**Background**
Makers of awnings, tarpaulins and filter cloth sew long straight seams in panels too big for one person to guide. A small machine builder wants to supply them with a long-arm lockstitch sewing station that takes a panel from the operator and carries it through the seam by itself. Each one is made to order, about 20 a year.

**Goals**
- Sew straight seams of any length; 10 m is common.
- Leave 650 mm between needle and pillar, and 120 mm of height there for rolled cloth.
- Keep a panel straight that reaches 800 mm to the left of the needle, with 8 kg of it on the table.
- Sew 2,500 stitches a minute at 4 mm, and 1,500 at 8 mm.
- Take in work 12 mm thick.
- Clear the table by 30 mm when a panel is laid in, wherever the panel is held outside the sewing feet.
- Show the operator where the edge belongs, 200 mm ahead of the needle.
- Lock both seam ends and cut the threads without handwork.
- Run two shifts without daily oiling by hand.

**Constraints**
- Floor space 2.6 by 1.5 m. The work surface lies 850 mm high, level with the customers' tables.
- The front edge bears 500 N from a leaning operator.
- Mass below 400 kg, for upper floors.
- Supply: 230 V single phase, 1,300 W in all, and air at 6 bar.
- A stop button within 900 mm of any point on the front edge. The safety standard is ISO 10821.
- Parts and labour below 30,000 euros a station.

# The design

**Move the cloth, not the head**

A gantry could carry the head over a panel lying still. A 10 m seam would then need 10 m of track, with the hook travelling in step under the table, and there is 2.6 m of floor. So the head stands still in a 2,300 x 1,307 mm table and the panel moves past it. Seam length then has no limit.

**Holding a wide panel straight**

With friction of 0.3 (assumed), 8 kg on the table drags with 8 x 9.81 x 0.3 = 24 N. A panel reaching 800 mm left has its middle 400 mm from the needle. Pulled only at the needle, it turns with 24 x 0.4 = 9.6 Nm, which the feet can't resist.

A puller roller behind the needle grips one line and leaves the infeed free. I use belts that press from above, in two pairs. One pair straddles the needle, 5.5 mm from the presser foot on each side. The other is centred 396 mm to the left, almost over the middle of the drag.

A group weighs about 12 kg, so each belt presses with some 60 N. At a grip of 0.7 (assumed), a pair pulls 120 x (0.7 - 0.3) = 48 N net, against 24 N. Its 200 W gearmotor gives 4 Nm on a 36-tooth T5 pulley: 4 / 0.0286 = 140 N. The belts slip before the motor stalls.

Should the belts step with the stitch? At 30 stitches a second and 9 mm, they would accelerate at 0.0045 x (2π x 30)² = 160 m/s². Two belts of 0.26 kg take 83 of the motor's 140 N, before pulleys, idlers and gearbox. So they run steadily at the seam's mean speed. The price is that they gain about half a stitch while the cloth stands still, 4.5 mm at the longest.

**Hanging the belts without a post in the way**

A portal would need a post at the left, which limits how wide a panel can be. Instead, a 130 x 50 x 4 mm steel tube is bolted behind the arm and reaches 438 mm left of the needle. The raised outer group bends it by 118 x 456³ / (3 x 210,000 x 2.8 million) = 0.006 mm.

Each group rises 40 mm on a ball guide. A 32 mm cylinder lifts with π/4 x (32² - 12²) x 0.6 = 415 N at most, against 118 N. A check valve holds the group up if air fails. The bobbin lies under an inner belt, so it is changed with the belts raised. The needle is changed with them down: its screw then stands 11 mm above the cover beside it, while raised belts would lie in the key's way.

**A needle that travels with the cloth**

A feed dog alone lets thick plies creep. Here dog, needle and walking foot move together. The needle frame swings from a shaft 182 mm above the plate. The dog is driven from the same shaft through arms of 56, 20 and 65 mm, and 56 x 65 / 20 = 182, so both move alike.

The regulator sits in the pillar and gives up to 9 mm either way. Reversing it locks the seam ends; an air-driven knife cuts the threads.

The rock shaft is 20 mm thick, and its frame should ring at about 105 Hz, against 50 stitches a second. At 15 mm, twisting stiffness falls to 0.32 and the frequency to 59 Hz, too close. Twice the stitch rate, 100 Hz at 3,000 a minute, is close to 105 as well: the frame's swing there must be worked out, and the shaft thickened if need be.

A 750 W servo drives the arm shaft 1:1. A needle force of 130 N at half stroke needs 130 x 0.018 = 2.3 Nm; the motor gives 2.4, and 7.1 at peak. A 4 Nm clutch is to protect the hook; the model still has a plain pulley on the lower shaft.

**Two castings and no long boring**

Bed and arm are sand cast in grey iron. At 20 a year a pattern pays, while a welded arm would need many plates, stress relief and the same machining. The arm's walls are 8 mm, with 1.5° of draft. Two webs under the bed reach 100 mm below the table top and stiffen it under the throat.

Boring the shaft seats in the arm would mean a line 960 mm long. Instead there are four equal aluminium bridges, bored on an ordinary mill. The first three drop in from above and are dowelled, the front dowel in a hole and the rear one in a slot, so scatter in spacing can't stop assembly. The last slides into an open seat from the arm's end, and off again when the timing belt is changed.

**Processes for twenty sets a year**

- Plastic covers and guards are laser-sintered in PA12, which needs no mould. Walls are mostly 3 mm.
- The belts' covers are laser-cut and bent: clear acrylic, 3 mm thick, ahead of the needle, and stainless steel beside and behind it. The thread guides are stainless steel too.
- Links are phosphor bronze, cranks C45, both milled from plate.
- Dog, moving knife and crank pin are case hardened.
- The stand is welded from 50 x 3 mm tube; iron is kept for the head, to save mass.
- Hook, needle, bearings, gears, motors, cylinders, guides and controls are bought.

**Oil, cables and air**

A metering pump feeds both eccentrics, the needle crank, the bar bushes and the hook. The bevel gears run in grease. A pan under the bed drains into a bottle.

The cabinet hangs under the table. One harness runs through trunking, the rear bed rail, the pillar and the arm into the beam, through 36 mm holes. Each group's leads leave the beam beside its lift.

**Seeing the edge**

A line laser hangs 200 mm in front of the needle, on a slotted profile, and slides sideways to suit the seam allowance.

**Order of assembly**

The stand is welded and the boards screwed on. Lower shafts and hook go under the bed as one unit; upper shafts go into the arm on their bridges. Arm and bed are joined, the timing belt fitted and the hook timed. The head is lowered into the table. Pan and motor follow, then post, beam and belt groups, and last the thread stand, screen and cabinet.

**Check against the brief**

- Throat: met, 775 mm. Height: met, 150 mm under the arm and 138 mm under the beam. A roll must lie at least 94 mm right of the needle, past the belt drive's case and its screws.
- Seam of any length: met by the layout.
- Panel to the left: the table reaches 950 mm. Straightness is to be tested, since both friction values are assumed.
- Speed: laid out for 3,000 a minute at 4 mm and 1,800 at 9 mm; to be tested.
- Work 12 mm thick: missed. It goes in, since the feet rise 20 mm and the needle point stands at 14.5 mm. To be sewn, it must be pressed to less than 8.5 mm: the needle bar's end comes down to 12.5 mm, the dog then lifts the cloth by 1 mm, and the walking foot's toe is 3 mm thick. For the full 12 mm the needle must be more than 12 + 1 + 3 - 12.5 = 3.5 mm longer and its bar set higher by as much; a needle system that fits has still to be found.
- Clearance for laying in: met, 40 mm.
- Edge line: met, 200 mm ahead, for edges up to 14 mm or more than 64 mm right of the needle; missed between them, where the belt, its idler's flange and its side plate hide the cloth. The cantilever is 182 mm long; at 250 mm the line would fall 268 mm ahead. I ask the buyer whether edges in the hidden strip matter: they would need a right inner belt that starts behind the line and grips less.
- Locked ends and trimming: provided, to be tested.
- No daily oiling: provided; the oil rate is to be tested, and the supply for two shifts sized from it.
- Floor: met, 2,300 x 1,328 mm over the stop buttons. Height: met, 850 mm.
- Front edge: not shown yet. It overhangs its rail by 202 mm; 500 N spread over 300 mm of width gives 101,000 / (300 x 41² / 6) = 1.2 MPa, where plywood breaks at 20 or more. But the nearest screws sit 25 mm behind the rail's front edge, and one alone would be pulled with 101,000 / 25 = 4,040 N. How they share this must be worked out, and screws added if they can't hold it.
- Mass: estimated at 290 kg, perhaps 330; to be weighed.
- Power: to be tested. The ratings add up to 750 + 2 x 200 + 120 = 1,270 W, before the drives' losses. With these, full load would pass 1,300 W, so the controller limits the belt drives to 4 Nm and 0.27 m/s, or 140 x 0.27 = 38 W each: 750 + 2 x 38 + 120 = 946 W leaves 354 W for losses. Air: at 6 bar the belt lifts have 415 N for 118 N, but the foot cylinder has too little to spare.
- Stop buttons: met, 750 mm at worst.
- ISO 10821: to be tested. The guards round belts and pulleys are the first thing to prove. One cover lies across each belt pair ahead of the needle, clear so that the laser line stays in sight, and a steel one behind it; a cover for each belt alone would leave 32 mm open between them. Steel plates run on over the pair's low middle, where some 106 mm of belt would lie open on top. They spare only the feet, with 30 mm open ahead of them and 16 mm behind. Whether a finger reaches a roller there is part of the test.
- Cost: not costed; parts and labour must be added up against 30,000 euros before release. The equal bridges, like belt groups, sintered covers and bought drives serve it.

Weak spots still open:

- The foot cylinder gives 170 N against a spring of 158 N at full lift. Its 20 mm bore must grow to 25 mm, for 170 x (25 / 20)² = 266 N. Its body, now 26 mm deep, must grow with it, and its screws, now 26 mm apart, must move outward. That spring may not last 100,000 full lifts, so it is a wearing part until a less stressed one is found.
- The needle may stand up to about 0.57 mm off along the seam, where the dog's hole leaves 0.85 mm a side once the dog is centred on the needle.
- The stitch cam's vee is milled but not ground. It must be ground if forward and reverse stitches differ.

The model that follows doesn't have the longer needle, the clutch or the larger foot cylinder yet, and this holds up its release. Nor does it have the shorter right inner belt, which waits for the buyer's answer.

design.py (build123d, millimetres) builds the pieces and their assembly, and ends with product, the parts list, where each made piece names the folder of its shop programs. Part 1 of 6:

FILE: design.py
"""Long-arm lockstitch sewing station with two pairs of top-feed belts hung from a side beam.

Sizes are measured from the needle hole in the table top: x along the arm, y along the seam, z up.
"""
import math
from functools import cache

from build123d import *


RIGHT, LEFT, BACK, FRONT, UP, DOWN = (1, 0, 0), (-1, 0, 0), (0, 1, 0), (0, -1, 0), (0, 0, 1), (0, 0, -1)
SIDES = (-1, 1)
PITCH = {3: 0.5, 4: 0.7, 5: 0.8, 6: 1, 8: 1.25, 10: 1.5, 12: 1.75, 22: 1.5}
CLEAR = {3: 3.4, 4: 4.5, 5: 5.5, 6: 6.6, 8: 9, 10: 11}
LEAD_IN, PLAY, END_PLAY, ROOT_R, FLAT, FLAT_L = 0.4, 0.04, 0.1, 0.6, 1, 8
SEAT_6001, SEAT_6002 = 27.98, 31.98  # N7
DOWEL_FLOAT = 1  # the front dowel of a pair stands in a hole, the rear one in a slot this much longer than wide

# Table and stand
HEIGHT = 850  # working height
TABLE_X, TABLE_Y, TABLE_T, TABLE_SEAM = (-950, 1350), (-607, 700), 44, 80
SHEET_X, SHEET_Y, PLATE_T = (-470, 84), (-597, 405), 3
TUBE, TUBE_WALL, TUBE_R, ACCESS_D = 50, 3, 4, 16
LEG_X, LEG_Y, LEG_L, FOOT_T = (-880, 1280), (-455, 575), 756, 12
RAIL_Z, STRETCHER_Z = -TABLE_T - TUBE / 2, -750
RAIL_X = (LEG_X[0] + TUBE / 2, LEG_X[1] - TUBE / 2)
TABLE_RAIL_Y, BED_RAIL_Y = (-380, 500), 135
TABLE_RAIL_SCREWS, BED_RAIL_SCREWS = (-540, 50, 640, 1230), (-540, -230, 1230)
TABLE_SCREWS = [(x, y) for y in TABLE_RAIL_Y for x in TABLE_RAIL_SCREWS] + [(x, s * BED_RAIL_Y) for s in SIDES for x in BED_RAIL_SCREWS]
PAN_X, PAN_HALF, PAN_RIM, PAN_DEPTH, PAN_T = (-38, 1019), 104, 127, 40, 1
PAN_SCREW_X, PAN_SCREW_Y, PAN_PORT, DRAIN_X, DRAIN_H = (20, 600, 940), 119, (-76, -66), 940, 10
STOP_X, STOP_Y, STOP_BOX, STOP_LUG = (-560, 930), (-600, -540), 68, 44  # stop buttons under the front edge
STOP_SCREWS = [(x + s * STOP_LUG, sum(STOP_Y) / 2) for x in STOP_X for s in SIDES]
CABINET_X, CABINET_Y, CABINET_H = (-810, -600), (-430, 170), 400
CABINET_Z = RAIL_Z - TUBE / 2 - CABINET_H / 2
CABINET_LUG_X = (CABINET_X[0] - 12, CABINET_X[1] + 12)
DRIVE_Y, SUPPLY_Y, PLC_Y, RELAY_Y, TAB_Z = (-40, 30, 100), -330, -230, -125, 88
VALVES_Y, REGULATOR_Y, AIR_Z, AIR_TAB, VALVES_HALF = 40, -230, -140, 62, 52
BUTTON_Z, SWITCH_Z, ENTRY_Z, CABINET_EARTH, LID_EARTH, STAND_EARTH = 130, 40, 140, (148, 70), (148, -60), (122, -118)
HARNESS_X, HARNESS_Y, HARNESS_D = 880, 260, 36
TRUNKING_X, TRUNKING_SCREWS = (-330, 820), (-300, 245, 790)

# Bed
BED_X, BED_STEP, BED_HALF, BED_NOSE_HALF, BED_H, BED_SKIN, BED_GAP = (-165, 1056), 85, 160, 100, 40, 8, 1
RIB_X, RIB_W, RIM = (97, 457, 797, 1005), 24, 12
WEB_X, WEB_Y, WEB_Z, BED_STOCK = (RIB_X[0], RIB_X[3]), (89, 103), -100, 4  # two deep webs close the frame under the throat
SEAT_X = (RIB_X[0], RIB_X[1], RIB_X[3])
BED_SEATS = [(x, s * BED_RAIL_Y) for x in SEAT_X for s in SIDES]
HOOK_WINDOW, PILLAR_WINDOW, BELT_WINDOW = (-32, 82, -70, 70), (820, 990, -44, 44), (1020, 1042, -32, 32)
PILLAR_BOLTS = [(x, s * 56) for x in (900, 980) for s in SIDES]
CLAMP_HOLES, BED_SINK = [(x, s * y) for x, y in ((50, 85), (875, 55)) for s in SIDES], 10
PILLAR_DOWELS = [(940, s * 56) for s in SIDES]
PILLAR_DOWEL_SEAT = (8, 12)  # diameter, depth
NEEDLE_PLATE_HALF, EARTH_X = 15, -158.5
PLATE_SCREWS = [(x, s * 93) for x in (0, -90) for s in SIDES]

# Arm casting and its covers
ARM_X, ARM_HALF, ARM_TOP, HEAD_TOP, WALL, DRAFT = (-20, 1016), 55, 284, 300, 8, 1.5
CREASE_Z, UNDER_Z, KEEL_HALF, CHIN_Z, CHIN_T = 186, 150, 32, 88, 16
PILLAR_X, PILLAR_EDGE, PILLAR_HALF, SHOULDER_X, SHOULDER_Z = 775, 36, 66, 885, 253
PRINT = 45  # the core's prints reach this far past each open side
PAD_Y, FRAME_SLOT = 60, (-32, 10, -22, 26)
FACE_X, COVER_WALL, COVER_EDGE_R, COVER_SEAM, BELT_COVER_W = -50, 3, 8, 583, 28
FACE_SCREWS = [(38, 274), (44, 96)]
BELT_COVER_SCREWS = [(s * 44, z) for z in (60, 170) for s in SIDES]
TAKE_UP_SLOT_X, LEVER_X, SLOT_W, SLOT_Z = 20.5, 624, 7, 191
FRONT_SLOTS = [(TAKE_UP_SLOT_X, SLOT_W, HEAD_TOP), (LEVER_X, 9, 260)]  # middle, width, top
WINDER, WINDER_BOSS_D, WINDER_BOSS_H, WINDER_PCR, WINDER_T = (437, 226), 104, 4, 27, 6
WINDER_ANGLES, FINGER_ANGLE, TRIP_ANGLE, TRIP_SWING, TRIP_Z, TRIP_T, DRIVE_PIN_R = (30, 150, 300), 205, 262, 10, 23.5, 4, 9
OIL_GLASS, KNOB, KNOB_OUT, KNOB_WALL, PLUG = (935, 155), (931, 94), 22, 12, (931, 38)
PLUG_EAR, PLUG_EAR_T = 34, 2
PLUG_SCREW = (PLUG[0] - PLUG_EAR, PLUG[1])
DIAL_X, CAP_X, DIAL_D, DIAL_HUB_R, DIAL_SCREW_Z = 265, 370, 80, 8, 18
GUIDE_X, GUIDE_Y, GUIDE_W, GUIDE_PITCH = 130, -20, 60, 40
GUARD_X, GUARD_W, GUARD_T, GUARD_SCREW_Z, SHEET_T, TENSION_T = 22, 14, 3, (160, 170), 1.5, 4
TENSION_Y = -ARM_HALF - TENSION_T
MAIN_TENSIONS, PRE_TENSIONS, CHECK_DRUM, DRUM_H = [(72, 246), (104, 211)], [(105, 281), (183, 245)], (46, 176), 13
DISCS_T, RELEASE_T, RELEASE_GAP, RELEASE, STUD_BACK, STUD_L, STUD_SLOT, STUD_SLOT_FLOOR, SOLENOID_L = 4, 1, 0.3, 1.3, -18, 24, 2.2, 1.5, 26
CHECK_WIRE, CHECK_R, CHECK_TURNS, CHECK_PITCH, CHECK_TAIL, CHECK_ARM, CHECK_HOOK = 0.6, 5, 3.5, 1, 12, 22, 1.5
HEAD_GUIDE_X, HEAD_GUIDE_W, HEAD_GUIDE_TOP, HEAD_GUIDE_EYE = -4, 24, 172, 9.5
HEAD_GUIDE_SCREWS = [(HEAD_GUIDE_X + s * 6, 161) for s in SIDES]
SLACK_GUIDE_X, SLACK_GUIDE_W, SLACK_GUIDE_Z, SLACK_GUIDE_OFFSET = 47, 16, (204.5, 231), 4
SLACK_GUIDE_SCREWS = [(SLACK_GUIDE_X + SLACK_GUIDE_OFFSET, z) for z in (208, 222)]
TENSION_SCREWS, EYELETS = [(155, 274), (76, 200), (195, 191), (195, 223)], [(150, 191), (126, 229)]
KEYS_AT, KEYS_W, KEYS_H, KEYS_D, KEY_PITCH, KEY_Z, LED_Z = (131, 164), 136, 26, 13, 19, 3, -7
KEY_X, KEY_SCREW_X = [(k - 2.5) * KEY_PITCH for k in range(6)], 61
BOARD_W, BOARD_H, BOARD_T, BOARD_Z, KEYS_PORT = 131, 22, 1.6, 3, (131, 168)
KEY_SWITCH_H, KEY_GAP = 2.5, 0.3  # a PTS810 switch, which trips after 0.15
FACE_CHIN, LAMP_Y, LAMP_DOWN = (-22, 78), -8, 33

# Shafts as (y, z)
ARM_SHAFT, ROCK_SHAFT, LEVER_SHAFT, REGULATOR = (0, 226), (-24, 182), (26, 246), (0, 142)
LOWER_SHAFT, FEED_SHAFT, MOTOR_SHAFT = (0, -89), (52, -89), (0, -189)
# The needle frame rings at about 105 Hz on its rock shaft and the dog at 140 Hz on the feed shaft, against 50 stitches a second at most
MAIN_D, ROCK_D, FEED_D, LEVER_D, BAR_D, PIVOT_D = 15, 20, 15, 12, 8, 7
BUSH, HUB_WALL = {ROCK_D: 23, FEED_D: 17, LEVER_D: 14}, 7
BRIDGE_X, REGULATOR_BRIDGE_X, BRIDGE_T, BRIDGE_HALF = (45, 585, 800, 990), 894, 15, 36
EAR_HALF, EAR_Z, EAR_SCREW_Y, EAR_SEAT, EAR_SCREW_X, EAR_DOWEL_X = 50, 272, 44, 4.5, 5, 11.5
EAR_SCREWS = [(x + EAR_SCREW_X, s * EAR_SCREW_Y) for x in (*BRIDGE_X, REGULATOR_BRIDGE_X) for s in SIDES]
EAR_DOWELS = [(x + EAR_DOWEL_X, s * EAR_SCREW_Y) for x in (*BRIDGE_X[:3], REGULATOR_BRIDGE_X) for s in SIDES]
EAR_DOWEL_SEAT = (3, 6)  # diameter, depth
HANGER_SCREW_Y, HANGER_DOWEL_Y, HANGER_FLANGE = (-32, 77), (0, 60), 12
HANGER_DOWELS = [(x, y) for x in RIB_X[:3] for y in HANGER_DOWEL_Y]
HANGER_DOWEL_SEAT = (5, 10)  # diameter, depth
LINK_T, CRANK_T, EYE_R, COLLAR_W, ROCK_COLLAR_W = 6, 12, 7, 12, 14
PULLEY_R, PULLEY_HUB, PULLEY_FACE, TIMING_W, TIMING_T = 23.3, 10, 17, 15, 2
TIMING_PULLEY_X, DRIVE_PULLEY_X, HANDWHEEL_X, HANDWHEEL_L = 955, 1010, 1047, 78
MOTOR_X, MOTOR_BRACKET_T, MOTOR_BOLT, BELT_GUARD_SCREWS = 1057, 5, 32, [(s * 70, -165) for s in SIDES]
JOCKEY, JOCKEY_X, JOCKEY_R, JOCKEY_W, JOCKEY_THROW = (-14, 140), 967.5, 23.5, 14, 5  # takes up the 10 mm by which the timing belt is too long
JOCKEY_SCREW = (JOCKEY[0], JOCKEY[1] - JOCKEY_THROW)
CLAMP_REACH, CLAMP_X, CLAMP_Z, RISER_CLAMP_Z, FOOT_WALL_Y, RISER_SEAT_Y = 21, (730, 560, 390, 225), 196, 14, 46, 62
PUMP, PUMP_SIZE = (935, 75), (40, 18, 30)
PUMP_SCREWS = [(PUMP[0] + s * 13, PUMP[1]) for s in SIDES]

# Needle, take-up and feet
THROW, CON_ROD, CON_ROD_X, ROD_T = 18, 55, 11, 8
CRANK_X, CRANK_W = 27.2, 17.8
TAKE_UP_PIVOT, TAKE_UP_ARM, TAKE_UP_EYE, SHORT_LINK = (6, 264), 34, (69, 37), 30  # 74.5 of stroke, lowest at 295 degrees, highest at 55
NEEDLE_TIP, NEEDLE_L, NEEDLE_GRIP, NEEDLE_BAR_L = 14.5, 42, 8, 214
WALKING_Y, PRESSER_Y, WALKING_LIFT, PRESSER_RISE, FOOT_LIFT, LIFTER_GAP = 13, 34, 5.5, 5.8, 20, 5
FOOT_LEVER_X, FOOT_LEVER, FOOT_LEVER_ARM, HIGH_STEP_ARM, NEEDLE_LINK, WALKING_LINK = -18, 56, 13, 20, 40, 80
FRAME_W, LOWER_LUG, UPPER_LUG, BAR_BUSH_L = 14, (64, 82), (208, 222), 12
SPINE, FRAME_EYELET_Z, BAR_GUIDE_Z, BAR_GUIDE_EYE = (-18, -8.5), 75, 7, (-3, -5.6)
WIRE_D, WIRE_X, WIRE_Y, WIRE_Z, WIRE_BEND = 2, 8.5, (-16, 33), 10, 4  # finger guard
YOKE_T, SOCKET_Z, FOOT_H = 10, 9, 19
WALKING_BAR_L, PRESSER_BAR_L, PRESSER_BAR_WALL = 220, 266, 1.5
FINGER_X, FINGER_Z, FINGER_T, PRESSURE_Z, SPRING_SEAT_T = (FOOT_LEVER_X + LINK_T, 8), 196, 12, 258, 1.6
FINGER_WINDOW = (FINGER_X[0] - END_PLAY, FINGER_X[1] + END_PLAY, FINGER_Z - 5, FINGER_Z + FINGER_T + FOOT_LIFT + 5)
FOOT_CYLINDER_Y, FOOT_CYLINDER_Z, FOOT_CYLINDER_SCREWS, FOOT_PORT = 73, 125, [(-13, 168), (13, 168)], (75, 175)

# Stitch feed and hook
FEED_THROW, LIFT_THROW, FEED_ECCENTRIC_D, LIFT_ECCENTRIC_D = 4, 1, 30, 22
ECCENTRIC_ROD, LEVER_LINK, LIFT_LINK = 84, 107, 65
ROCK_CRANK, LONG_CRANK, FEED_CRANK, FEED_ROCKER, CYLINDER_ARM = 40, 56, 20, 65, 28
STITCH_ANGLE, LEVER_ANGLE = 14.5, 156  # 14.5 degrees at the regulator sews 9 mm stitches
LEVER_HUB_T, LEVER_RISE, LEVER_DROOP, LEVER_ROD, PADDLE_AT = 16, 12, 3, (-126, 8), -96
LONG_LINK_X, REGULATOR_LEVER_X, FEED_BAR_X = 830, 925, -9
BACKTACK_ANCHOR, SPRING_ANCHOR, NEUTRAL = (-28, 252), (18, 205), 13.6  # the regulator feeds nothing once it has turned back by NEUTRAL
CAM, CAM_T, CAM_EAR, KNUCKLE_ARM, KNUCKLE_D, BALL_R, BALL_OUT, KNOB_TRAVEL = (0, KNOB[1]), 16, 24, 24, 10, 5, 34, 12
CAM_X, KNOB_TURN = KNOB[0] - CAM_T / 2, 360 * KNOB_TRAVEL / PITCH[10]
DOG_W, DOG_HOLE_Y, DOG_SCREWS = 6, -0.7, [(20, -24), (32, -24)]
HOOK_X, HOOK_R, HOOK_TOP, HOOK_SHAFT_D, HOOK_NECK_D, BOBBIN_WAY = 23.7, 23, -10, 8, 16, 33
CASE_NOSE_ANGLE, CASE_NOSE_W, CASE_NOSE_Z, THREAD_GAP, LATCH_Z = 135, 3, (-9.6, -8.2), 0.5, -12
OPENER_ANGLE, OPENER_L, OPENER_THROW, OPENER_POST = 45, 40, 1.5, 10.6
SADDLE_Y, SADDLE_Z, SADDLE_SCREWS, SADDLE_LEFT, SHIM_T = (-20, 38), (-61, -41), [(-12, -51), (12, -51)], 10, 1
GEAR_CASE_X, GEAR_CASE_HALF, GEAR_CASE_FLANGE, GEAR_CASE_SCREW = 31, 21, 4, (14, 26.5)
GEAR_CASE_SCREWS = [(GEAR_CASE_X + s * GEAR_CASE_SCREW[0], t * GEAR_CASE_SCREW[1]) for s in SIDES for t in SIDES]
KNIFE_PIVOT, KNIFE_L, KNIFE_ANGLE, KNIFE_SWING, KNIFE_TOP = (30, -42), 49.5, 154, 45, -8.6
KNIFE_EDGE, KNIFE_BEVEL, KNIFE_TILT, KNIFE_PRESS, KNIFE_RAMP, KNIFE_RAMP_DEPTH = (-12, -17), 35, 3, 0.4, 10, 0.7
LEAF_L, LEAF_W, LEAF_T, LEAF_SCREW_Y, HOLDER_SCREWS = 50, 12, 0.8, (-45, -33), [(-39.5, -39), (-39.5, -49)]
ACTUATOR_SCREW_R, ACTUATOR_PORTS = 12.5, (-22, -6)
GEAR_TEETH, PINION_TEETH = 32, 16

# Beam and belt groups; x is measured from the middle of a group
BEAM_X, BEAM_Y, BEAM_Z, BEAM_WALL = (-438, 210), (110, 160), (138, 268), 4
BLOCK_X, BLOCK_Z = (60, 210), 192
BEAM_BOLTS, BEAM_PORT = [(x, z) for x in (80, 190) for z in (205, 253)], (140, 229)
GROUP_X, BELT_LIFT, ROD_PITCH = (0, -396), 40, 1.25  # ISO 21287 gives a 32 mm cylinder the rod thread M10 x 1.25
LIFT_BOLTS, SLEEVE_D = [(s * 16, z) for s in SIDES for z in (149, 257)], 12
BEAM_OUTLETS = [(g + BEAM_PORT[0], BEAM_PORT[1]) for g in GROUP_X]
BRACKET_W, BRACKET_WALL, BRACKET_FLOOR, BRACKET_BACK = 60, 12, 18, 236
CYLINDER_Y, CYLINDER_BOLT, CYLINDER_HALF, CYLINDER_L, PORT_Z, PORT_D, RAIL_SCREW_Z = 198, 16.25, 23, 44 + BELT_LIFT, 8, 9.7, (173, 233)
CARRIAGE_Z, CARRIAGE_H, CARRIAGE_BOLTS = 183, 30, [(s * 16, t * 18) for s in SIDES for t in SIDES]
CROSS_Y, CROSS_T, CROSS_H, CROSS_SCREW_Z = BRACKET_BACK + CARRIAGE_H, 15, 86, (155, 211)
BELT_X, BELT_W, BELT_T, BELT_TOOTH = 16, 32, 4.2, 1.2  # T5: 1.2 of tooth, 1 of back and 2 of facing
IDLER_R, IDLER_FLANGE, ROLLER_R, SHOE_T = 27, 1.5, 18, 5  # idlers and shoes bear on the tooth tips; T5 bends backward round 30 or more
FEED_TEETH, FEED_PULLEY_R, ROLLER_Z = 36, IDLER_R + BELT_TOOTH, 2 * BELT_T + SHOE_T + 2 + ROLLER_R
SIDE_X, SIDE_T, HANGER_T, WAIST_D, WAIST_HALF = 54, 10, 20, 11, 10
GROUP_HALF, AXLE_Z = SIDE_X + SIDE_T, IDLER_R + BELT_T
FEED_PULLEY_X, SMALL_PULLEY_X = BELT_X - PULLEY_HUB - 1.5, GROUP_HALF + 0.5
IDLERS, ROLLERS, DRIVE_AXLE, GEARMOTOR = [(-546, AXLE_Z), (-220, AXLE_Z)], [(-85, ROLLER_Z), (85, ROLLER_Z)], (292, AXLE_Z), (292, AXLE_Z + 150)
NOSE_Y, NOSE_R, SIDE_TOP, WAIST_Z, REAR_Z = -558, 31.5, 66.5, 40, 78
FRONT_RAMP, REAR_RAMP = (-105, -45), (56, 103)  # both rollers lie under the ramps
DECK_Y, DECK_T, DECK_SCREW_Y, HANGER_FOOT, HANGER_TOP = (163, 338), 10, (170, 331), 12, 226
FRONT_COVER_SCREWS, WAIST_COVER_SCREWS, REAR_COVER_SCREWS = (-495, -310, -125), (-25, 35), (115, 150)
SHOE_Y, SHOE_L, SHOE_PITCH, SHOE_SCREW_Z = (-383, 0), 260, 220, 16.5
CASE_T, CASE_SCREWS, GEARMOTOR_BOLT, SMALL_PULLEY_R = 26, [(DRIVE_AXLE[0] + s * 27, z) for s in SIDES for z in (105, 130)], 26, 15.3
CASE_SLACK, CASE_TAKE_UP = 8, 2
PHOTOCELL_SCREWS, DUCT_Y, DUCT_L, LEAD_Z = [(s * 9, 169) for s in SIDES], 188, 120, 66

# Laser post, thread stand and touchscreen
PROFILE, PROFILE_SLOT, PROFILE_LIP = 50, 8.2, 4
POST_X, POST_TOP, CANTILEVER_L, CROSS_RAIL_X = 93, 593, 182, (-76, 122)
POST_Y, BOOM_Z = PAD_Y + PROFILE / 2, POST_TOP - PROFILE / 2
CROSS_RAIL_Y = PAD_Y - CANTILEVER_L - PROFILE / 2
LASER_X, LASER_OUT, LASER_D, CLAMP_SCREW_X = 66, 28, 22, -28
MAST, MAST_D, MAST_H, MAST_PLATE_T, THREAD_ARM_L = (951, 200), 20, 784, 6, 222
SPOOL_X, SPOOL_ARM_Z, SPOOL_ARM_T = (-222, -92), 232, 12
SCREEN_AT, SCREEN_TURN, SCREEN_SIZE, SCREEN_SCREW_X = (1040, -327), -45, (186, 122, 30), 22
SCREEN_HOLE, PEDAL_AT = (1100, -267), (0, -420)


def polar(point, length, angle):
    return point[0] + length * math.cos(math.radians(angle)), point[1] + length * math.sin(math.radians(angle))


def heading(start, end):
    return math.degrees(math.atan2(end[1] - start[1], end[0] - start[0]))


def knee(start, first, end, second, side):
    """The pin that joins a link of length first from start to one of length second from end."""
    span = math.dist(start, end)
    return polar(start, first, heading(start, end) + side * math.degrees(math.acos((first**2 + span**2 - second**2) / (2 * first * span))))


# Pins of the linkage with the needle at the top
CRANK_PIN = polar(ARM_SHAFT, THROW, 90)
WRIST = polar(CRANK_PIN, CON_ROD, -90)
TAKE_UP_KNEE = knee(CRANK_PIN, TAKE_UP_ARM, TAKE_UP_PIVOT, SHORT_LINK, 1)
FOOT_PIVOT = (PRESSER_Y, FINGER_Z + FINGER_T / 2)
FOOT_LEVER_END = knee(WRIST, NEEDLE_LINK, FOOT_PIVOT, FOOT_LEVER, 1)
WALKING_PIN = polar(FOOT_PIVOT, FOOT_LEVER_ARM, heading(FOOT_PIVOT, FOOT_LEVER_END))
YOKE_PIN = (WALKING_Y, WALKING_PIN[1] - math.sqrt(WALKING_LINK**2 - (WALKING_PIN[0] - WALKING_Y) ** 2))
FEED_ECCENTRIC, LIFT_ECCENTRIC = polar(ARM_SHAFT, FEED_THROW, 180), polar(LOWER_SHAFT, LIFT_THROW, -90)
SWING_PIN = polar(REGULATOR, SHORT_LINK, 180 - STITCH_ANGLE)
FEED_KNEE = knee(FEED_ECCENTRIC, ECCENTRIC_ROD, SWING_PIN, SHORT_LINK, 1)
ROCK_PIN = knee(ROCK_SHAFT, ROCK_CRANK, FEED_KNEE, SHORT_LINK, -1)
LONG_PIN, FEED_PIN = polar(ROCK_SHAFT, LONG_CRANK, 0), polar(FEED_SHAFT, FEED_CRANK, 180)
ROCKER_PIN, LIFT_PIN = polar(FEED_SHAFT, FEED_ROCKER, 90), polar(LIFT_ECCENTRIC, LIFT_LINK, 90)
REGULATOR_PIN, BACKTACK_PIN = polar(REGULATOR, ROCK_CRANK, LEVER_ANGLE), polar(REGULATOR, CYLINDER_ARM, LEVER_ANGLE)
LEVER_PIN = knee(LEVER_SHAFT, ROCK_CRANK, REGULATOR_PIN, LEVER_LINK, -1)
BACKTACK_HALF, BACKTACK_STROKE = (round(math.dist(BACKTACK_ANCHOR, polar(REGULATOR, CYLINDER_ARM, LEVER_ANGLE + k * NEUTRAL)) - math.dist(BACKTACK_ANCHOR, BACKTACK_PIN), 2) for k in (1, 2))
KNUCKLE = polar(REGULATOR, KNUCKLE_ARM, -90 - NEUTRAL)
CAM_ANGLE = heading(CAM, KNUCKLE) - 90
SPRING_PIN = polar(CAM, CAM_EAR, CAM_ANGLE)
OPENER_PIVOT, HOOK_ECCENTRIC = polar((HOOK_X, 0), OPENER_L, OPENER_ANGLE), polar((0, 0), OPENER_THROW, OPENER_ANGLE + 90)
LEAF = Pos(*KNIFE_EDGE, KNIFE_TOP - KNIFE_PRESS) * Rot(-KNIFE_TILT, 0, 0)
TRIP_PIVOT, TRIP_SWITCH = polar((0, 0), WINDER_PCR, FINGER_ANGLE), polar((0, 0), WINDER_PCR, TRIP_ANGLE)
TRIP_STOP_R, TRIP_STOP_ANGLE = 9, 106
TRIP_STOP = polar(TRIP_PIVOT, TRIP_STOP_R, TRIP_STOP_ANGLE)


# ---------------------------------------------------------------- features

def outline(points, plane=Plane.XY, inset=0):
    """A sketch through corners (u, v) or (u, v, radius); inset moves the sides of a counter-clockwise one inward."""
    corners = [Vector(*p[:2]) for p in points]
    if inset:
        normals = [Vector(a.Y - b.Y, b.X - a.X).normalized() for a, b in zip(corners, corners[1:] + corners[:1])]
        corners = [c + (normals[k - 1] + normals[k]) * inset / (1 + normals[k - 1].dot(normals[k])) for k, c in enumerate(corners)]
    clockwise = sum(a.cross(b).Z for a, b in zip(corners, corners[1:] + corners[:1])) < 0
    with BuildSketch(plane) as sketch:
        Polygon(*(corners[::-1] if clockwise else corners), align=None)
        for corner, point in zip(corners, points):
            if len(point) > 2:
                fillet(sketch.vertices().sort_by_distance(corner)[0], point[2])
    return sketch.sketch


def panel(u0, u1, v0, v1, radius=0, plane=Plane.XY):
    return outline([(u, v, radius) if radius else (u, v) for u, v in ((u0, v0), (u1, v0), (u1, v1), (u0, v1))], plane)


def wrap(wheels, plane=Plane.XY):
    """A sketch bounded by a taut band, counter-clockwise round wheels (centre, radius); a negative radius presses on its back."""
    leaves = [heading(a, b) - 90 + math.degrees(math.asin((ra - rb) / math.dist(a, b))) for (a, ra), (b, rb) in zip(wheels, wheels[1:] + wheels[:1])]
    with BuildSketch(plane) as sketch:
        with BuildLine():
            for k, (centre, r) in enumerate(wheels):
                sweep = (leaves[k] - leaves[k - 1]) % 360 - (360 if r < 0 else 0)
                ThreePointArc(*(polar(centre, r, leaves[k - 1] + sweep * f) for f in (0, 0.5, 1)))
                Line(polar(centre, r, leaves[k]), polar(*wheels[(k + 1) % len(wheels)], leaves[k]))
        make_face()
    return sketch.sketch


def folded(path, thickness, plane=Plane.YZ):
    """The edge of a bent sheet: path runs along one face, the metal lies on its left, and the inner radius is one thickness."""
    ways = [heading(a, b) for a, b in zip(path, path[1:])]
    near, far = [path[0]], [polar(path[0], thickness, ways[0] + 90)]
    for corner, before, after in zip(path[1:], ways, ways[1:]):
        turn = (after - before + 180) % 360 - 180
        near.append((*corner, thickness * (2 if turn > 0 else 1)))
        far.append((*polar(corner, thickness / math.cos(math.radians(turn / 2)), before + turn / 2 + 90), thickness * (1 if turn > 0 else 2)))
    return outline([*near, path[-1], polar(path[-1], thickness, ways[-1] + 90), *far[::-1]], plane)


def block(x0, x1, y0, y1, z0, z1, radius=0, mode=Mode.ADD):
    extrude(panel(x0, x1, y0, y1, radius, Plane.XY.offset(z0)), z1 - z0, mode=mode)


def boss(start, way, diameter, length, mode=Mode.ADD):
    with Locations(Plane(start, z_dir=way)):
        Cylinder(diameter / 2, length, align=(Align.CENTER, Align.CENTER, Align.MIN), mode=mode)


def drilled(start, way, diameter, depth, sink=0):
    """A hole; sink is the diameter of a 90 degree countersink at its mouth."""
    boss(start, way, diameter, depth, Mode.SUBTRACT)
    if sink:
        with Locations(Plane(start, z_dir=way)):
            Cone(sink / 2, diameter / 2, (sink - diameter) / 2, align=(Align.CENTER, Align.CENTER, Align.MIN), mode=Mode.SUBTRACT)


def seat(start, way, diameter, depth):
    """An H7 bore with its lead-in."""
    drilled(start, way, diameter, depth, diameter + 2 * LEAD_IN)


def tapped(start, way, size, depth):
    """A blind thread, drilled three pitches deeper."""
    drilled(start, way, size, depth)
    drilled(start, way, size - PITCH[size], depth + 3 * PITCH[size])


def dowel_hole(start, way, diameter, depth):
    """A blind H7 hole, drilled deeper than it is reamed."""
    seat(start, way, diameter, depth)
    drilled(start, way, diameter - 0.2, depth + 3)


def dowel_slot(start, way, along, diameter, depth):
    """A blind slot with its lead-in, its width held to +-0.02. It points to the other dowel of its pair, so only its flanks locate."""
    mouth = Plane(start, x_dir=along, z_dir=way)
    for width, length, taper in ((diameter + PLAY, depth, 0), (diameter + PLAY + 2 * LEAD_IN, LEAD_IN, 45)):
        with BuildSketch(mouth) as slot:
            SlotCenterToCenter(DOWEL_FLOAT, width)
        extrude(slot.sketch, length, taper=taper, mode=Mode.SUBTRACT)


def turned(*profile, mode=Mode.ADD):
    revolve(outline(profile, Plane.XZ), Axis.Z, mode=mode)


def stepped(*steps, start=0, edge=LEAD_IN):
    """A turned body of steps (diameter, length) along z, with its outer corners chamfered."""
    profile, z, sizes = [(0, start)], start, [0, *(d for d, _ in steps), 0]
    for before, (d, length), after in zip(sizes, steps, sizes[2:]):
        profile += [(d / 2 - edge, z), (d / 2, z + edge)] if d - before > 2 * edge else [(d / 2, z)]
        z += length
        profile += [(d / 2, z - edge), (d / 2 - edge, z)] if d - after > 2 * edge else [(d / 2, z)]
    turned(*profile, (0, z))


# ---------------------------------------------------------------- standard parts

KEY_SIZE = {3: 2.5, 4: 3, 5: 4, 6: 5, 8: 6, 10: 8}


def hexagon(across, z, height, mode=Mode.ADD):
    extrude(outline([polar((0, 0), across / math.sqrt(3), 60 * k) for k in range(6)], Plane.XY.offset(z)), height, mode=mode)


def shank(size, length):
    tip = min(0.12 * size, 0.6)
    return (0, -length), (size / 2 - tip, -length), (size / 2, tip - length)


@cache
def make_cap_screw(size, length):
    r = {3: 5.5, 4: 7, 5: 8.5, 6: 10, 8: 13, 10: 16}[size] / 2
    with BuildPart() as screw:
        turned(*shank(size, length), (size / 2, 0), (r, 0), (r, 0.9 * size), (r - 0.09 * size, size), (0, size))
        hexagon(KEY_SIZE[size], size, -0.55 * size, Mode.SUBTRACT)
    return screw.part


@cache
def make_button_screw(size, length):
    r, h = {3: 5.7, 4: 7.6, 5: 9.5, 6: 10.5, 8: 14}[size] / 2, 0.55 * size
    with BuildPart() as screw:
        turned(*shank(size, length), (size / 2, 0), (r, 0), (r, 0.15 * h), (0.9 * r, 0.45 * h, h / 2), (0.45 * r, h), (0, h))
        hexagon(0.62 * size, h, -0.6 * h, Mode.SUBTRACT)
    return screw.part


@cache
def make_sunk_screw(size, length):
    with BuildPart() as screw:
        turned(*shank(size, length), (size / 2, -0.62 * size), (1.12 * size, 0), (0, 0))
        hexagon(0.62 * size, 0, -0.44 * size, Mode.SUBTRACT)
    return screw.part


@cache
def make_set_screw(size, length):
    with BuildPart() as screw:
        turned(*shank(size, length), (size / 2, 0), (0, 0))
        hexagon(size / 2, 0, -0.4 * min(size, length), Mode.SUBTRACT)
    return screw.part


@cache
def make_rod(size, length):
    with BuildPart() as rod:
        turned(*shank(size, length), (size / 2, 0), (0, 0))
    return rod.part


@cache
def make_tapping_screw(size, length):
    r, h = 0.95 * size, 0.83 * size
    with BuildPart() as screw:
        turned((0, -length), (0.1 * size, -length), (size / 2, 0.8 * size - length), (size / 2, 0), (r, 0), (r, 0.58 * h), (0.65 * r, h), (0, h))
        hexagon(0.6 * size, h, -h / 2, Mode.SUBTRACT)
    return screw.part


@cache
def make_shoulder_screw(length):
    """DIN 923 M5; z = 0 is the shoulder's seat."""
    with BuildPart() as screw:
        stepped((5, 7), (PIVOT_D - PLAY, length + END_PLAY), (11, 2.7), start=-7, edge=0.3)
        block(-6, 6, -0.6, 0.6, length + 1.5, length + 3, mode=Mode.SUBTRACT)
    return screw.part


@cache
def make_thin_nut(size=10):
    flats, height = {10: (16, 5), 12: (18, 6)}[size]
    with BuildPart() as nut:
        hexagon(flats, 0, height)
        turned((size / 2, 0), (flats / 2, 0), (0.58 * flats, 1), (0.58 * flats, height - 1), (flats / 2, height), (size / 2, height), mode=Mode.INTERSECT)
    return nut.part


@cache
def make_ring(bore, outside, width):
    """A bearing ring, bush, washer or seat."""
    with BuildPart() as ring:
        boss((0, 0, 0), UP, outside, width)
        drilled((0, 0, 0), UP, bore, width)
    return ring.part


@cache
def make_needle_bearing(bore):
    """Drawn cup; it is oversize until it is pressed in."""
    with BuildPart() as cup:
        stepped((bore + 4.05, ROD_T))
        for z, way in ((0, UP), (ROD_T, DOWN)):
            drilled((0, 0, z), way, bore + PLAY, ROD_T, bore + 1.2)
    return cup.part


@cache
def make_collar(bore, outside, width, screw):
    """DIN 705 A."""
    with BuildPart() as collar:
        stepped((outside, width))
        drilled((0, 0, 0), UP, bore, width)
        drilled((0, 0, width / 2), LEFT, screw, outside)
    return collar.part


@cache
def make_toothed_pulley(bore, radius, teeth, face, hub_d, flange=2.5):
    """Stock timing pulley: hub with an M5 set screw, then the teeth, with or without two flanges."""
    with BuildPart() as pulley:
        with BuildSketch(Plane.XY.offset(PULLEY_HUB + 1)):
            Circle(radius)
            with PolarLocations(radius, teeth):
                Circle(1.7 * radius / teeth, mode=Mode.SUBTRACT)
        extrude(amount=face)
        for z in (PULLEY_HUB, PULLEY_HUB + 1 + face):
            boss((0, 0, z), UP, 2 * (radius + flange) if flange else hub_d, 1)
        boss((0, 0, 0), UP, hub_d, PULLEY_HUB)
        seat((0, 0, 0), UP, bore, PULLEY_HUB + face + 2)
        drilled((0, 0, PULLEY_HUB / 2), LEFT, 5, hub_d)
    return pulley.part


@cache
def make_timing_belt(centres, radius, width, *jockeys):
    with BuildPart() as belt:
        for out, mode in ((TIMING_T, Mode.ADD), (0, Mode.SUBTRACT)):
            extrude(wrap([((0, 0), radius + out), *((place, out - TIMING_T - JOCKEY_R) for place in jockeys), ((0, -centres), radius + out)]), width, mode=mode)
    return belt.part


def make_bevel_gear(teeth, mate, bore, hub_d, back, screws=(LEFT,)):
    """Stock bevel gear, module 1: apex at the origin, back face at z = back, one tooth on +x."""
    cone, reach = math.atan2(teeth, mate), math.hypot(teeth, mate) / 2
    pitch_r, toe, pressure = teeth / 2 / math.cos(cone), 1 - 5 / reach, math.radians(20)

    def on_back_cone(rise, side=0.0):
        return Vector(teeth / 2 + rise * math.cos(cone), side, mate / 2 - rise * math.sin(cone))

    def flank(rise, side):
        roll = math.acos(min(1, pitch_r * math.cos(pressure) / (pitch_r + rise)))
        half = (math.pi / 2 - 0.08) / (2 * pitch_r) + math.tan(pressure) - pressure - math.tan(roll) + roll
        return on_back_cone((pitch_r + rise) * math.cos(half) - pitch_r, side * (pitch_r + rise) * math.sin(half))

    rises, root = (-1.6, -0.5, 0, 0.5, 1), on_back_cone(-1.25)
    heel = [flank(r, -1) for r in rises] + [flank(r, 1) for r in rises[::-1]]
    tooth = Solid.make_loft([Wire.make_polygon([p * f for p in heel]) for f in (toe + 0.01, 0.99)], ruled=True)
    with BuildPart() as gear:
        turned((0, root.Z * toe), (root.X * toe, root.Z * toe), (root.X, root.Z), (root.X, root.Z + 2), (hub_d / 2, root.Z + 3), (hub_d / 2, back), (0, back))
        with PolarLocations(0, teeth):
            add(tooth)
        drilled((0, 0, 0), UP, bore, back)
        for way in screws:
            drilled((0, 0, back - 4), way, 4, hub_d)
    return gear.part


# ---------------------------------------------------------------- stand and table

def square_tube(plane, length):
    half = TUBE / 2
    extrude(panel(-half, half, -half, half, TUBE_R, plane), length)
    half -= TUBE_WALL
    extrude(panel(-half, half, -half, half, TUBE_R - TUBE_WALL, plane), length, mode=Mode.SUBTRACT)


def long_rail(through, beneath):
    """through: (x, diameter) in the upper wall, with a way in for the screw's head under it; beneath: (x, y, diameter) in the lower wall."""
    with BuildPart() as rail:
        square_tube(Plane.YZ.offset(RAIL_X[0]), RAIL_X[1] - RAIL_X[0])
        for x, d in through:
            drilled((x, 0, 0), UP, d, TUBE)
            drilled((x, 0, 0), DOWN, ACCESS_D, TUBE)
        for x, y, d in beneath:
            drilled((x, y, -TUBE / 2), UP, d, TUBE_WALL)
    return rail.part


def make_table_rail():
    return long_rail([(x, 7) for x in TABLE_RAIL_SCREWS], [(x, 0, 7) for x in CABINET_LUG_X])


def make_bed_rail():
    pan = [(x, s * (BED_RAIL_Y - PAN_SCREW_Y), 3) for x in PAN_SCREW_X for s in SIDES]
    blank = long_rail([(x, 7) for x in BED_RAIL_SCREWS] + [(x, CLEAR[8]) for x in SEAT_X], [(x, 0, 7) for x in CABINET_LUG_X] + pan)
    with BuildPart() as rail:
        add(blank)
        drilled((HARNESS_X, -TUBE / 2, 0), BACK, HARNESS_D, TUBE)
    return rail.part


def make_cross_rail():
    length = LEG_Y[1] - LEG_Y[0] - TUBE
    with BuildPart() as rail:
        square_tube(Plane.YZ.offset(-length / 2), length)
        drilled((0, 0, -TUBE / 2), UP, 5, TUBE_WALL)  # vent
    return rail.part


def make_leg():
    with BuildPart() as leg:
        square_tube(Plane.YZ, LEG_L)
    return leg.part


def make_foot_plate():
    with BuildPart() as plate:
        block(-31, 31, -31, 31, 0, FOOT_T, 6)
        drilled((0, 0, 0), UP, 12, FOOT_T)
    return plate.part


def make_levelling_foot():
    with BuildPart() as foot:
        turned((0, 0), (30, 0), (30, 6), (12, 16), (6, 16), (6, 75), (0, 75))
        hexagon(17, 16, 8)
    return foot.part


MOTOR_DROP = MOTOR_SHAFT[1] - RAIL_Z + TUBE / 2
MOTOR_BRACKET_PATH = [(80, 0), (-MOTOR_BRACKET_T, 0), (-MOTOR_BRACKET_T, MOTOR_DROP - 50)]


def make_motor_bracket():
    """z = 0 is the underside of the rails, x = 0 the motor's face; the slots set the belt's tension."""
    half, foot = BED_RAIL_Y + 15, MOTOR_BRACKET_PATH[-1][1]
    with BuildPart() as bracket:
        extrude(folded(MOTOR_BRACKET_PATH, MOTOR_BRACKET_T, Plane.XZ), half, both=True)
        extrude(outline([(-half, 0), (-half, -25, 8), (-50, foot, 8), (50, foot, 8), (half, -25, 8), (half, 0)], Plane.YZ), 100, both=True, mode=Mode.INTERSECT)
        with BuildSketch(Plane.YZ):
            with Locations((0, MOTOR_DROP)):
                SlotCenterToCenter(10, 50.5, rotation=90)
                with GridLocations(2 * MOTOR_BOLT, 2 * MOTOR_BOLT, 2, 2):
                    SlotCenterToCenter(10, CLEAR[6], rotation=90)
        extrude(amount=-MOTOR_BRACKET_T, mode=Mode.SUBTRACT)
        for y, z in (*BELT_GUARD_SCREWS, STAND_EARTH):
            drilled((0, y, z - RAIL_Z + TUBE / 2), LEFT, 4, MOTOR_BRACKET_T)
    return bracket.part


def make_end_guard():
    """Stands on the motor bracket and keeps fingers out from between the bed rails"""
    half = BED_RAIL_Y - TUBE / 2
    with BuildPart() as guard:
        block(-half, half, 0, TUBE - 1, 0, PLATE_T)
    return guard.part


def make_belt_guard():
    """Shuts the motor belt in between the oil pan and the motor bracket"""
    start, end, pan_floor = PAN_X[1] - COVER_WALL, MOTOR_X - MOTOR_BRACKET_T, RAIL_Z - TUBE / 2 - PAN_DEPTH
    half = [(50, MOTOR_SHAFT[1] - 46, 8), (PAN_HALF + 4, pan_floor - 6, 8), (PAN_HALF + 4, pan_floor + PAN_DEPTH - 2)]
    shape = half + [(-p[0], *p[1:]) for p in half[::-1]]
    with BuildPart() as guard:
        extrude(outline(shape, Plane.YZ.offset(start)), end - start)
        extrude(outline(shape, Plane.YZ.offset(start + COVER_WALL), COVER_WALL), end - start, mode=Mode.SUBTRACT)
        block(start, end, -PAN_HALF - 1, PAN_HALF + 1, pan_floor - 1, 0, mode=Mode.SUBTRACT)
        for place in BELT_GUARD_SCREWS:
            boss((start, *place), RIGHT, 14, end - start)
            drilled((start, *place), RIGHT, CLEAR[4], end - start)
            drilled((start, *place), RIGHT, 8.5, end - start - COVER_WALL)
    return guard.part


PAN_SECTION = [(-PAN_RIM, -PAN_T), (-PAN_HALF, -PAN_T), (-PAN_HALF, -PAN_DEPTH), (PAN_HALF, -PAN_DEPTH), (PAN_HALF, -PAN_T), (PAN_RIM, -PAN_T)]


def make_oil_pan():
    """A trough; its two ends are welded on oil-tight, and it drains into a bottle."""
    with BuildPart() as pan:
        extrude(folded(PAN_SECTION, PAN_T, Plane.YZ.offset(PAN_X[0] + PAN_T)), PAN_X[1] - PAN_X[0] - 2 * PAN_T)
        for x in PAN_SCREW_X:
            for s in SIDES:
                drilled((x, s * PAN_SCREW_Y, 0), DOWN, CLEAR[3], PAN_T)
        drilled((DRAIN_X, 0, -PAN_DEPTH), UP, 10, PAN_T)
    return pan.part


def pan_end(top):
    block(-PAN_HALF, PAN_HALF, -PAN_DEPTH, top, 0, PAN_T, 2 * PAN_T)


def make_left_pan_end():
    with BuildPart() as end:
        pan_end(TUBE - 4)
        drilled((PAN_PORT[0], PAN_PORT[1] - RAIL_Z + TUBE / 2, 0), UP, 13, PAN_T)
    return end.part


def make_right_pan_end():
    with BuildPart() as end:
        pan_end(-PAN_DEPTH / 2)
    return end.part


def make_drain_boss():
    with BuildPart() as drain:
        stepped((24, DRAIN_H))
        drilled((0, 0, 0), UP, 12, DRAIN_H)
    return drain.part


def make_oil_bottle():
    with BuildPart() as bottle:
        turned((4, -8), (6, -8), (6, 0), (12, 0), (25, 10, 4), (25, 60, 4), (0, 60), (0, 59), (24, 59, 3), (24, 10.5, 3), (11.5, 1), (4, 1))
    return bottle.part


def bed_outline(gap=0, z=0):
    half = [(BED_X[0], -BED_NOSE_HALF, 8), (BED_STEP, -BED_NOSE_HALF, 3), (BED_STEP, -BED_HALF, 10), (BED_X[1], -BED_HALF, 10)]
    return outline(half + [(x, -y, r) for x, y, r in half[::-1]], Plane.XY.offset(z), -gap)


SCREEN_SCREWS = [polar(polar(SCREEN_AT, s * SCREEN_SCREW_X, SCREEN_TURN), 36, SCREEN_TURN + 90) for s in SIDES]


def table_board(y0, y1):
    """Two 24 mm plies, glued together, faced to the height of the bed on its sleeves, and lacquered."""
    with BuildPart() as board:
        block(*TABLE_X, *TABLE_Y, -TABLE_T, 0, 20)
        extrude(bed_outline(BED_GAP), -TABLE_T, mode=Mode.SUBTRACT)
        block(SHEET_X[0] - 0.5, SHEET_X[1] + 0.5, SHEET_Y[0] - 0.5, SHEET_Y[1] + 0.5, -PLATE_T, 0, 8.5, Mode.SUBTRACT)
        for x, y in TABLE_SCREWS:
            drilled((x, y, -TABLE_T), UP, 4.5, 33)
        for x, y in SCREEN_SCREWS:
            drilled((x, y, 0), DOWN, 3, 27)
        for x, y in [(x, HARNESS_Y) for x in TRUNKING_SCREWS] + STOP_SCREWS:
            drilled((x, y, -TABLE_T), UP, 3, 20)
        for place in (MAST, SCREEN_HOLE):
            drilled((*place, 0), DOWN, CLEAR[10], TABLE_T)
        block(*TABLE_X, y0, y1, -TABLE_T, 0, mode=Mode.INTERSECT)
    return board.part


def make_front_board():
    return table_board(TABLE_Y[0], TABLE_SEAM)


def make_rear_board():
    return table_board(TABLE_SEAM, TABLE_Y[1])


def make_slide_sheet():
    with BuildPart() as sheet:
        block(*SHEET_X, *SHEET_Y, -PLATE_T, 0, 8)
        block(BED_X[0] - 0.5, BED_X[1], -BED_NOSE_HALF - 0.5, BED_NOSE_HALF + 0.5, -PLATE_T, 0, 8, Mode.SUBTRACT)
    return sheet.part


# ---------------------------------------------------------------- castings and covers

def web_plan(side):
    return *WEB_X, *sorted(side * y for y in WEB_Y)


def bed_casting(stock=0):
    """The ribbed bed as poured, with stock on its top and under its ribs and webs."""
    inner, half, mouth = BED_HALF - RIM, RIB_W / 2, Plane.XY.offset(-BED_H - BED_STOCK)
    pockets = [(BED_X[0] + RIM, HOOK_WINDOW[0] - RIM, 15 - BED_NOSE_HALF, BED_NOSE_HALF - 15), (RIB_X[3] + half, BED_X[1] - 10, -inner, inner)]
    for a, b in zip(RIB_X, RIB_X[1:]):
        middle = [(-WEB_Y[0], WEB_Y[0])] if b < PILLAR_WINDOW[0] else [(-WEB_Y[0], -68), (68, WEB_Y[0])]
        pockets += [(a + half, b - half, *y) for y in ((-inner, -WEB_Y[1]), *middle, (WEB_Y[1], inner))]
    with BuildPart() as bed:
        extrude(bed_outline(stock * math.tan(math.radians(DRAFT)), stock), -BED_H - 2 * stock, taper=DRAFT)
        for s in SIDES:
            x0, x1, y0, y1 = web_plan(s)
            extrude(panel(x0, x1, y0 + 0.5, y1 - 0.5, 5, mouth), BED_STOCK)
            extrude(panel(x0 + 1, x1 - 1, y0 + 1, y1 - 1, 5, mouth), WEB_Z - stock - mouth.origin.Z, taper=DRAFT)
        for pocket in pockets:
            room = extrude(panel(*pocket, 10, mouth), BED_H + BED_STOCK - BED_SKIN, taper=2, mode=Mode.PRIVATE).solid()
            add(room.fillet(4, room.edges().group_by(Axis.Z)[-1]), mode=Mode.SUBTRACT)
        for window in (HOOK_WINDOW, PILLAR_WINDOW):
            extrude(panel(*window, 8, mouth), BED_H + 2 * BED_STOCK, taper=DRAFT, mode=Mode.SUBTRACT)
    return bed.part

def make_bed():
    with BuildPart() as bed:
        add(bed_casting())
        block(BED_X[0] - 5, BED_STEP + 0.5, -BED_HALF, BED_HALF, -PLATE_T, 0, mode=Mode.SUBTRACT)
        block(*BELT_WINDOW, -BED_H, 0, 6, Mode.SUBTRACT)
        with Locations(PILLAR_BOLTS + CLAMP_HOLES):
            drilled((0, 0, 0), DOWN, CLEAR[8], BED_H)
        for x, y in CLAMP_HOLES:  # counterdrilled at both ends for the screws that hold it while it is faced
            for z, way in ((0, DOWN), (-BED_H, UP)):
                drilled((x, y, z), way, 14, BED_SINK)
                with Locations(Plane((x, y, z), z_dir=way).offset(BED_SINK)):
                    Cone(7, CLEAR[8] / 2, 1.5, align=(Align.CENTER, Align.CENTER, Align.MIN), mode=Mode.SUBTRACT)
        with Locations(PILLAR_DOWELS):
            seat((0, 0, 0), DOWN, 8, BED_H)
        with Locations(PLATE_SCREWS):
            tapped((0, 0, -PLATE_T), DOWN, 3, 8)
        with Locations([(x, y) for x in RIB_X for y in HANGER_SCREW_Y]):
            tapped((0, 0, -BED_H), UP, 6, 15)
        with Locations(HANGER_DOWELS):
            seat((0, 0, -BED_H), UP, 5, 10)
        drilled((HARNESS_X, WEB_Y[0], RAIL_Z), BACK, HARNESS_D, WEB_Y[1] - WEB_Y[0])
        with Locations(BED_SEATS):
            tapped((0, 0, -BED_H), UP, 8, 19)
        tapped((EARTH_X, 0, -BED_H), UP, 4, 10)
    return bed.part


def head_section(top):
    return [(-30, CHIN_Z, 4), (52, CHIN_Z, 4), (ARM_HALF, UNDER_Z), (ARM_HALF, *top), (-ARM_HALF, *top), (-ARM_HALF, UNDER_Z, 20)]


@cache
def arm_form(wall):
    """Head, arm and pillar, drawn on past their open sides; with wall, the room inside them."""
    top, left, right = ARM_TOP + PRINT, ARM_X[0] - PRINT, ARM_X[1] + PRINT
    with BuildPart() as head:
        extrude(outline(head_section((top,)), Plane.YZ.offset(left), wall), 200)
        side = [(left, CHIN_Z - 12), (24, CHIN_Z - 12), (32, 113, 12), (130, CREASE_Z), (130, top + 9), (left, top + 9)]
        extrude(outline(side, Plane.XZ, wall), 70, both=True, taper=DRAFT, mode=Mode.INTERSECT)
    with BuildPart() as pillar:
        plan = [(PILLAR_X, -PILLAR_EDGE, 8), (SHOULDER_X, -PILLAR_HALF, 40), (ARM_X[1] + (0 if wall else PRINT), -PILLAR_HALF, 8)]
        extrude(outline([(PILLAR_X - 1, 0), *plan, *((x, -y, r) for x, y, r in plan[::-1])], Plane.XY.offset(-PRINT), wall), top)
        end = [(PILLAR_HALF, -PRINT), (PILLAR_HALF, SHOULDER_Z, 10), (ARM_HALF - 8, SHOULDER_Z + 26)]
        extrude(outline(end + [(-p[0], *p[1:]) for p in end[::-1]], Plane.YZ, wall), right, mode=Mode.INTERSECT)
    with BuildPart() as form:
        end = [(KEEL_HALF, UNDER_Z, 8), (ARM_HALF, CREASE_Z, 8), (ARM_HALF, top)]
        extrude(outline([(0, UNDER_Z - 1), *end, *((-p[0], *p[1:]) for p in end[::-1])], Plane.YZ, wall), right)
        add([head.part, pillar.part])
    return form.part


@cache
def arm_core():
    """The room in the arm, less the bosses that stand in it."""
    with BuildPart() as core:
        add(arm_form(WALL))
        block(ARM_X[0] - PRINT, 60, -70, 70, 0, CHIN_Z + CHIN_T, mode=Mode.SUBTRACT)
        block(ARM_X[0] - 2 * PRINT, 10, PRESSER_Y - 10, 70, ARM_TOP - 20, ARM_TOP + PRINT, 4, Mode.SUBTRACT)
        with Locations(Plane((KNOB[0], -PILLAR_HALF, KNOB[1]), z_dir=BACK)):
            Cone(18, 11, KNOB_WALL, align=(Align.CENTER, Align.CENTER, Align.MIN), mode=Mode.SUBTRACT)
        for s in SIDES:
            block(SHOULDER_X - 40, ARM_X[1], s * FOOT_WALL_Y, s * 70, -PRINT, 28, mode=Mode.SUBTRACT)
            for x in (*BRIDGE_X, REGULATOR_BRIDGE_X):
                block(x - 7, x + BRIDGE_T + 7, s * (BRIDGE_HALF + 2.5), s * 70, EAR_Z - 20, ARM_TOP + PRINT, 5, Mode.SUBTRACT)
    return core.part


def arm_skin(stock=0):
    """The outside of the arm as poured, with stock on the faces that are machined."""
    with BuildPart() as skin:
        add(arm_form(0))
        block(ARM_X[0] - stock, ARM_X[1] + stock, -90, 90, -stock, ARM_TOP + stock, mode=Mode.INTERSECT)
        for pad in ((*BLOCK_X, BLOCK_Z, BEAM_Z[1]), (-19, 19, UNDER_Z + 2, CREASE_Z)):
            extrude(panel(*pad, 5, Plane.XZ.offset(2 - ARM_HALF)), ARM_HALF - 2 - PAD_Y - stock, taper=3)
        with Locations(Plane((WINDER[0], 10 - ARM_HALF, WINDER[1]), z_dir=FRONT)):
            rise = 10 + WINDER_BOSS_H + stock
            Cone(WINDER_BOSS_D / 2 + 4, WINDER_BOSS_D / 2 + 4 - rise * 0.4, rise, align=(Align.CENTER, Align.CENTER, Align.MIN))
    return skin.part


def upright(places):
    return Locations([(x, 0, z) for x, z in places])


# The last seat is open at the arm's end, so that its bridge slides off when the timing belt is changed
BRIDGE_SEATS = [(x - EAR_SEAT, x + BRIDGE_T + EAR_SEAT if x < BRIDGE_X[-1] else ARM_X[1] + 12) for x in (*BRIDGE_X, REGULATOR_BRIDGE_X)]


def make_arm():
    front, back = Plane.XZ.offset(ARM_HALF), Plane.XZ.offset(-ARM_HALF)
    winder_y, pad = -ARM_HALF - WINDER_BOSS_H, PAD_Y - ARM_HALF + WALL
    with BuildPart() as arm:
        add(arm_skin())
        add(arm_core(), mode=Mode.SUBTRACT)
        for ends in BRIDGE_SEATS:
            block(*ends, -EAR_HALF - 0.05, EAR_HALF + 0.05, EAR_Z, ARM_TOP, 4.2, Mode.SUBTRACT)
        with Locations(EAR_SCREWS):
            tapped((0, 0, EAR_Z), DOWN, 5, 10)
        for hole, slot in zip(EAR_DOWELS[::2], EAR_DOWELS[1::2]):
            dowel_hole((*hole, EAR_Z), DOWN, *EAR_DOWEL_SEAT)
            dowel_slot((*slot, EAR_Z), DOWN, BACK, *EAR_DOWEL_SEAT)
        drilled((0, PRESSER_Y, ARM_TOP), DOWN, 12, 20)
        # Underside: needle frame, presser bush, pillar foot
        block(*FRAME_SLOT, CHIN_Z - 1, CHIN_Z + CHIN_T + 1, 4.2, Mode.SUBTRACT)
        seat((0, PRESSER_Y, CHIN_Z), UP, BAR_D + 2, CHIN_T)
        with Locations(PILLAR_BOLTS):
            tapped((0, 0, 0), UP, 8, 18)
        dowel_hole((*PILLAR_DOWELS[0], 0), UP, *PILLAR_DOWEL_SEAT)
        dowel_slot((*PILLAR_DOWELS[1], 0), UP, BACK, *PILLAR_DOWEL_SEAT)
        # Front: slots for take-up and stitch lever, then the holes for the fittings
        with BuildSketch(front):
            for x, width, top in FRONT_SLOTS:
                add(panel(x - width / 2, x + width / 2, SLOT_Z, top, 3.2))
        extrude(amount=-WALL - 1, mode=Mode.SUBTRACT)
        for places, y, d, depth in (([(0, ROCK_SHAFT[1])], -ARM_HALF, 8, WALL + 1), ([KEYS_PORT], -ARM_HALF, 12, 32), (TENSION_SCREWS + EYELETS, -ARM_HALF, 4, WALL),
                                    ([(GUARD_X, z) for z in GUARD_SCREW_Z] + HEAD_GUIDE_SCREWS + SLACK_GUIDE_SCREWS, -ARM_HALF, 3, WALL), ([PLUG_SCREW], -PILLAR_HALF, 3, WALL),
                                    ([WINDER], winder_y, 30, WALL + WINDER_BOSS_H),
                                    (MAIN_TENSIONS, -ARM_HALF, 22, 17), ([polar(WINDER, WINDER_PCR, TRIP_ANGLE)], winder_y, 7, WALL + WINDER_BOSS_H),
                                    ([polar(WINDER, WINDER_PCR, a) for a in WINDER_ANGLES], winder_y, 4, WALL + WINDER_BOSS_H),
                                    ([OIL_GLASS], -PILLAR_HALF, 40, WALL), ([KNOB], -PILLAR_HALF, 10, KNOB_WALL), ([PLUG], -PILLAR_HALF, 16, WALL)):
            with upright(places):
                drilled((0, y, 0), BACK, d, depth)
        # Back
        extrude(panel(*FINGER_WINDOW, 4.2, back), WALL, mode=Mode.SUBTRACT)
        for places, d in ((BEAM_BOLTS, 8), (FOOT_CYLINDER_SCREWS, 4), ([BEAM_PORT], HARNESS_D)):
            with upright(places):
                drilled((0, PAD_Y, 0), FRONT, d, pad)
        with upright([FOOT_PORT]):
            drilled((0, ARM_HALF, 0), FRONT, 7, WALL)
        for places, y in (([(x, CLAMP_Z) for x in CLAMP_X], ARM_HALF), (PUMP_SCREWS, PILLAR_HALF)):
            with upright(places):
                drilled((0, y, 0), FRONT, CLEAR[4], WALL)
        with upright([(HARNESS_X, RISER_CLAMP_Z)]):
            drilled((0, FOOT_WALL_Y, 0), BACK, CLEAR[4], PILLAR_HALF - FOOT_WALL_Y)
            drilled((0, RISER_SEAT_Y, 0), BACK, 9, WALL)
        # Ends
        with Locations([(ARM_X[0], *place) for place in FACE_SCREWS]):
            tapped((0, 0, 0), RIGHT, 4, 9)
        with Locations([(ARM_X[1], *place) for place in BELT_COVER_SCREWS]):
            drilled((0, 0, 0), LEFT, 4, WALL)
        drilled((ARM_X[1], *JOCKEY_SCREW), LEFT, CLEAR[8], WALL)
    return arm.part


@cache
def arm_roof():
    height = HEAD_TOP - ARM_TOP
    with BuildPart() as cover:
        block(*ARM_X, -ARM_HALF, ARM_HALF, 0, height)
        fillet(cover.edges().group_by(Axis.Z)[-1].filter_by(Axis.X), COVER_EDGE_R)
        block(ARM_X[0] + 4, ARM_X[1] - 4, -EAR_HALF, EAR_HALF, 0, height - 4, 8.5, Mode.SUBTRACT)
        for x in BRIDGE_X:
            boss((x + BRIDGE_T / 2, 0, 0), UP, 12, height)
            drilled((x + BRIDGE_T / 2, 0, height), DOWN, CLEAR[5], height, 11.2)
        block(TAKE_UP_SLOT_X - SLOT_W / 2, TAKE_UP_SLOT_X + SLOT_W / 2, -70, -8, 0, height, 3.2, Mode.SUBTRACT)
        for x, y, d in ((0, PRESSER_Y, 14), (DIAL_X, 0, 10.2), (CAP_X, 0, 16), (GUARD_X, 0, 3), *((GUIDE_X + s * GUIDE_PITCH / 2, GUIDE_Y, 3) for s in SIDES)):
            drilled((x, y, height), DOWN, d, 4)
    return cover.part


def roof_seam(gap):
    """The top cover's share of the roof; its tongue reaches the second bridge's screw."""
    half = [(ARM_X[0] - 5, -70), (COVER_SEAM, -70), (COVER_SEAM, -11, 3.2), (BRIDGE_X[1] + BRIDGE_T + 2, -11, 3.2)]
    return outline(half + [(x, -y, *r) for x, y, *r in half[::-1]], inset=-gap)


def make_top_cover():
    with BuildPart() as cover:
        add(arm_roof())
        extrude(roof_seam(0), HEAD_TOP - ARM_TOP, mode=Mode.INTERSECT)
    return cover.part


def make_pillar_cover():
    with BuildPart() as cover:
        add(arm_roof())
        extrude(roof_seam(0.5), HEAD_TOP - ARM_TOP, mode=Mode.SUBTRACT)
    return cover.part
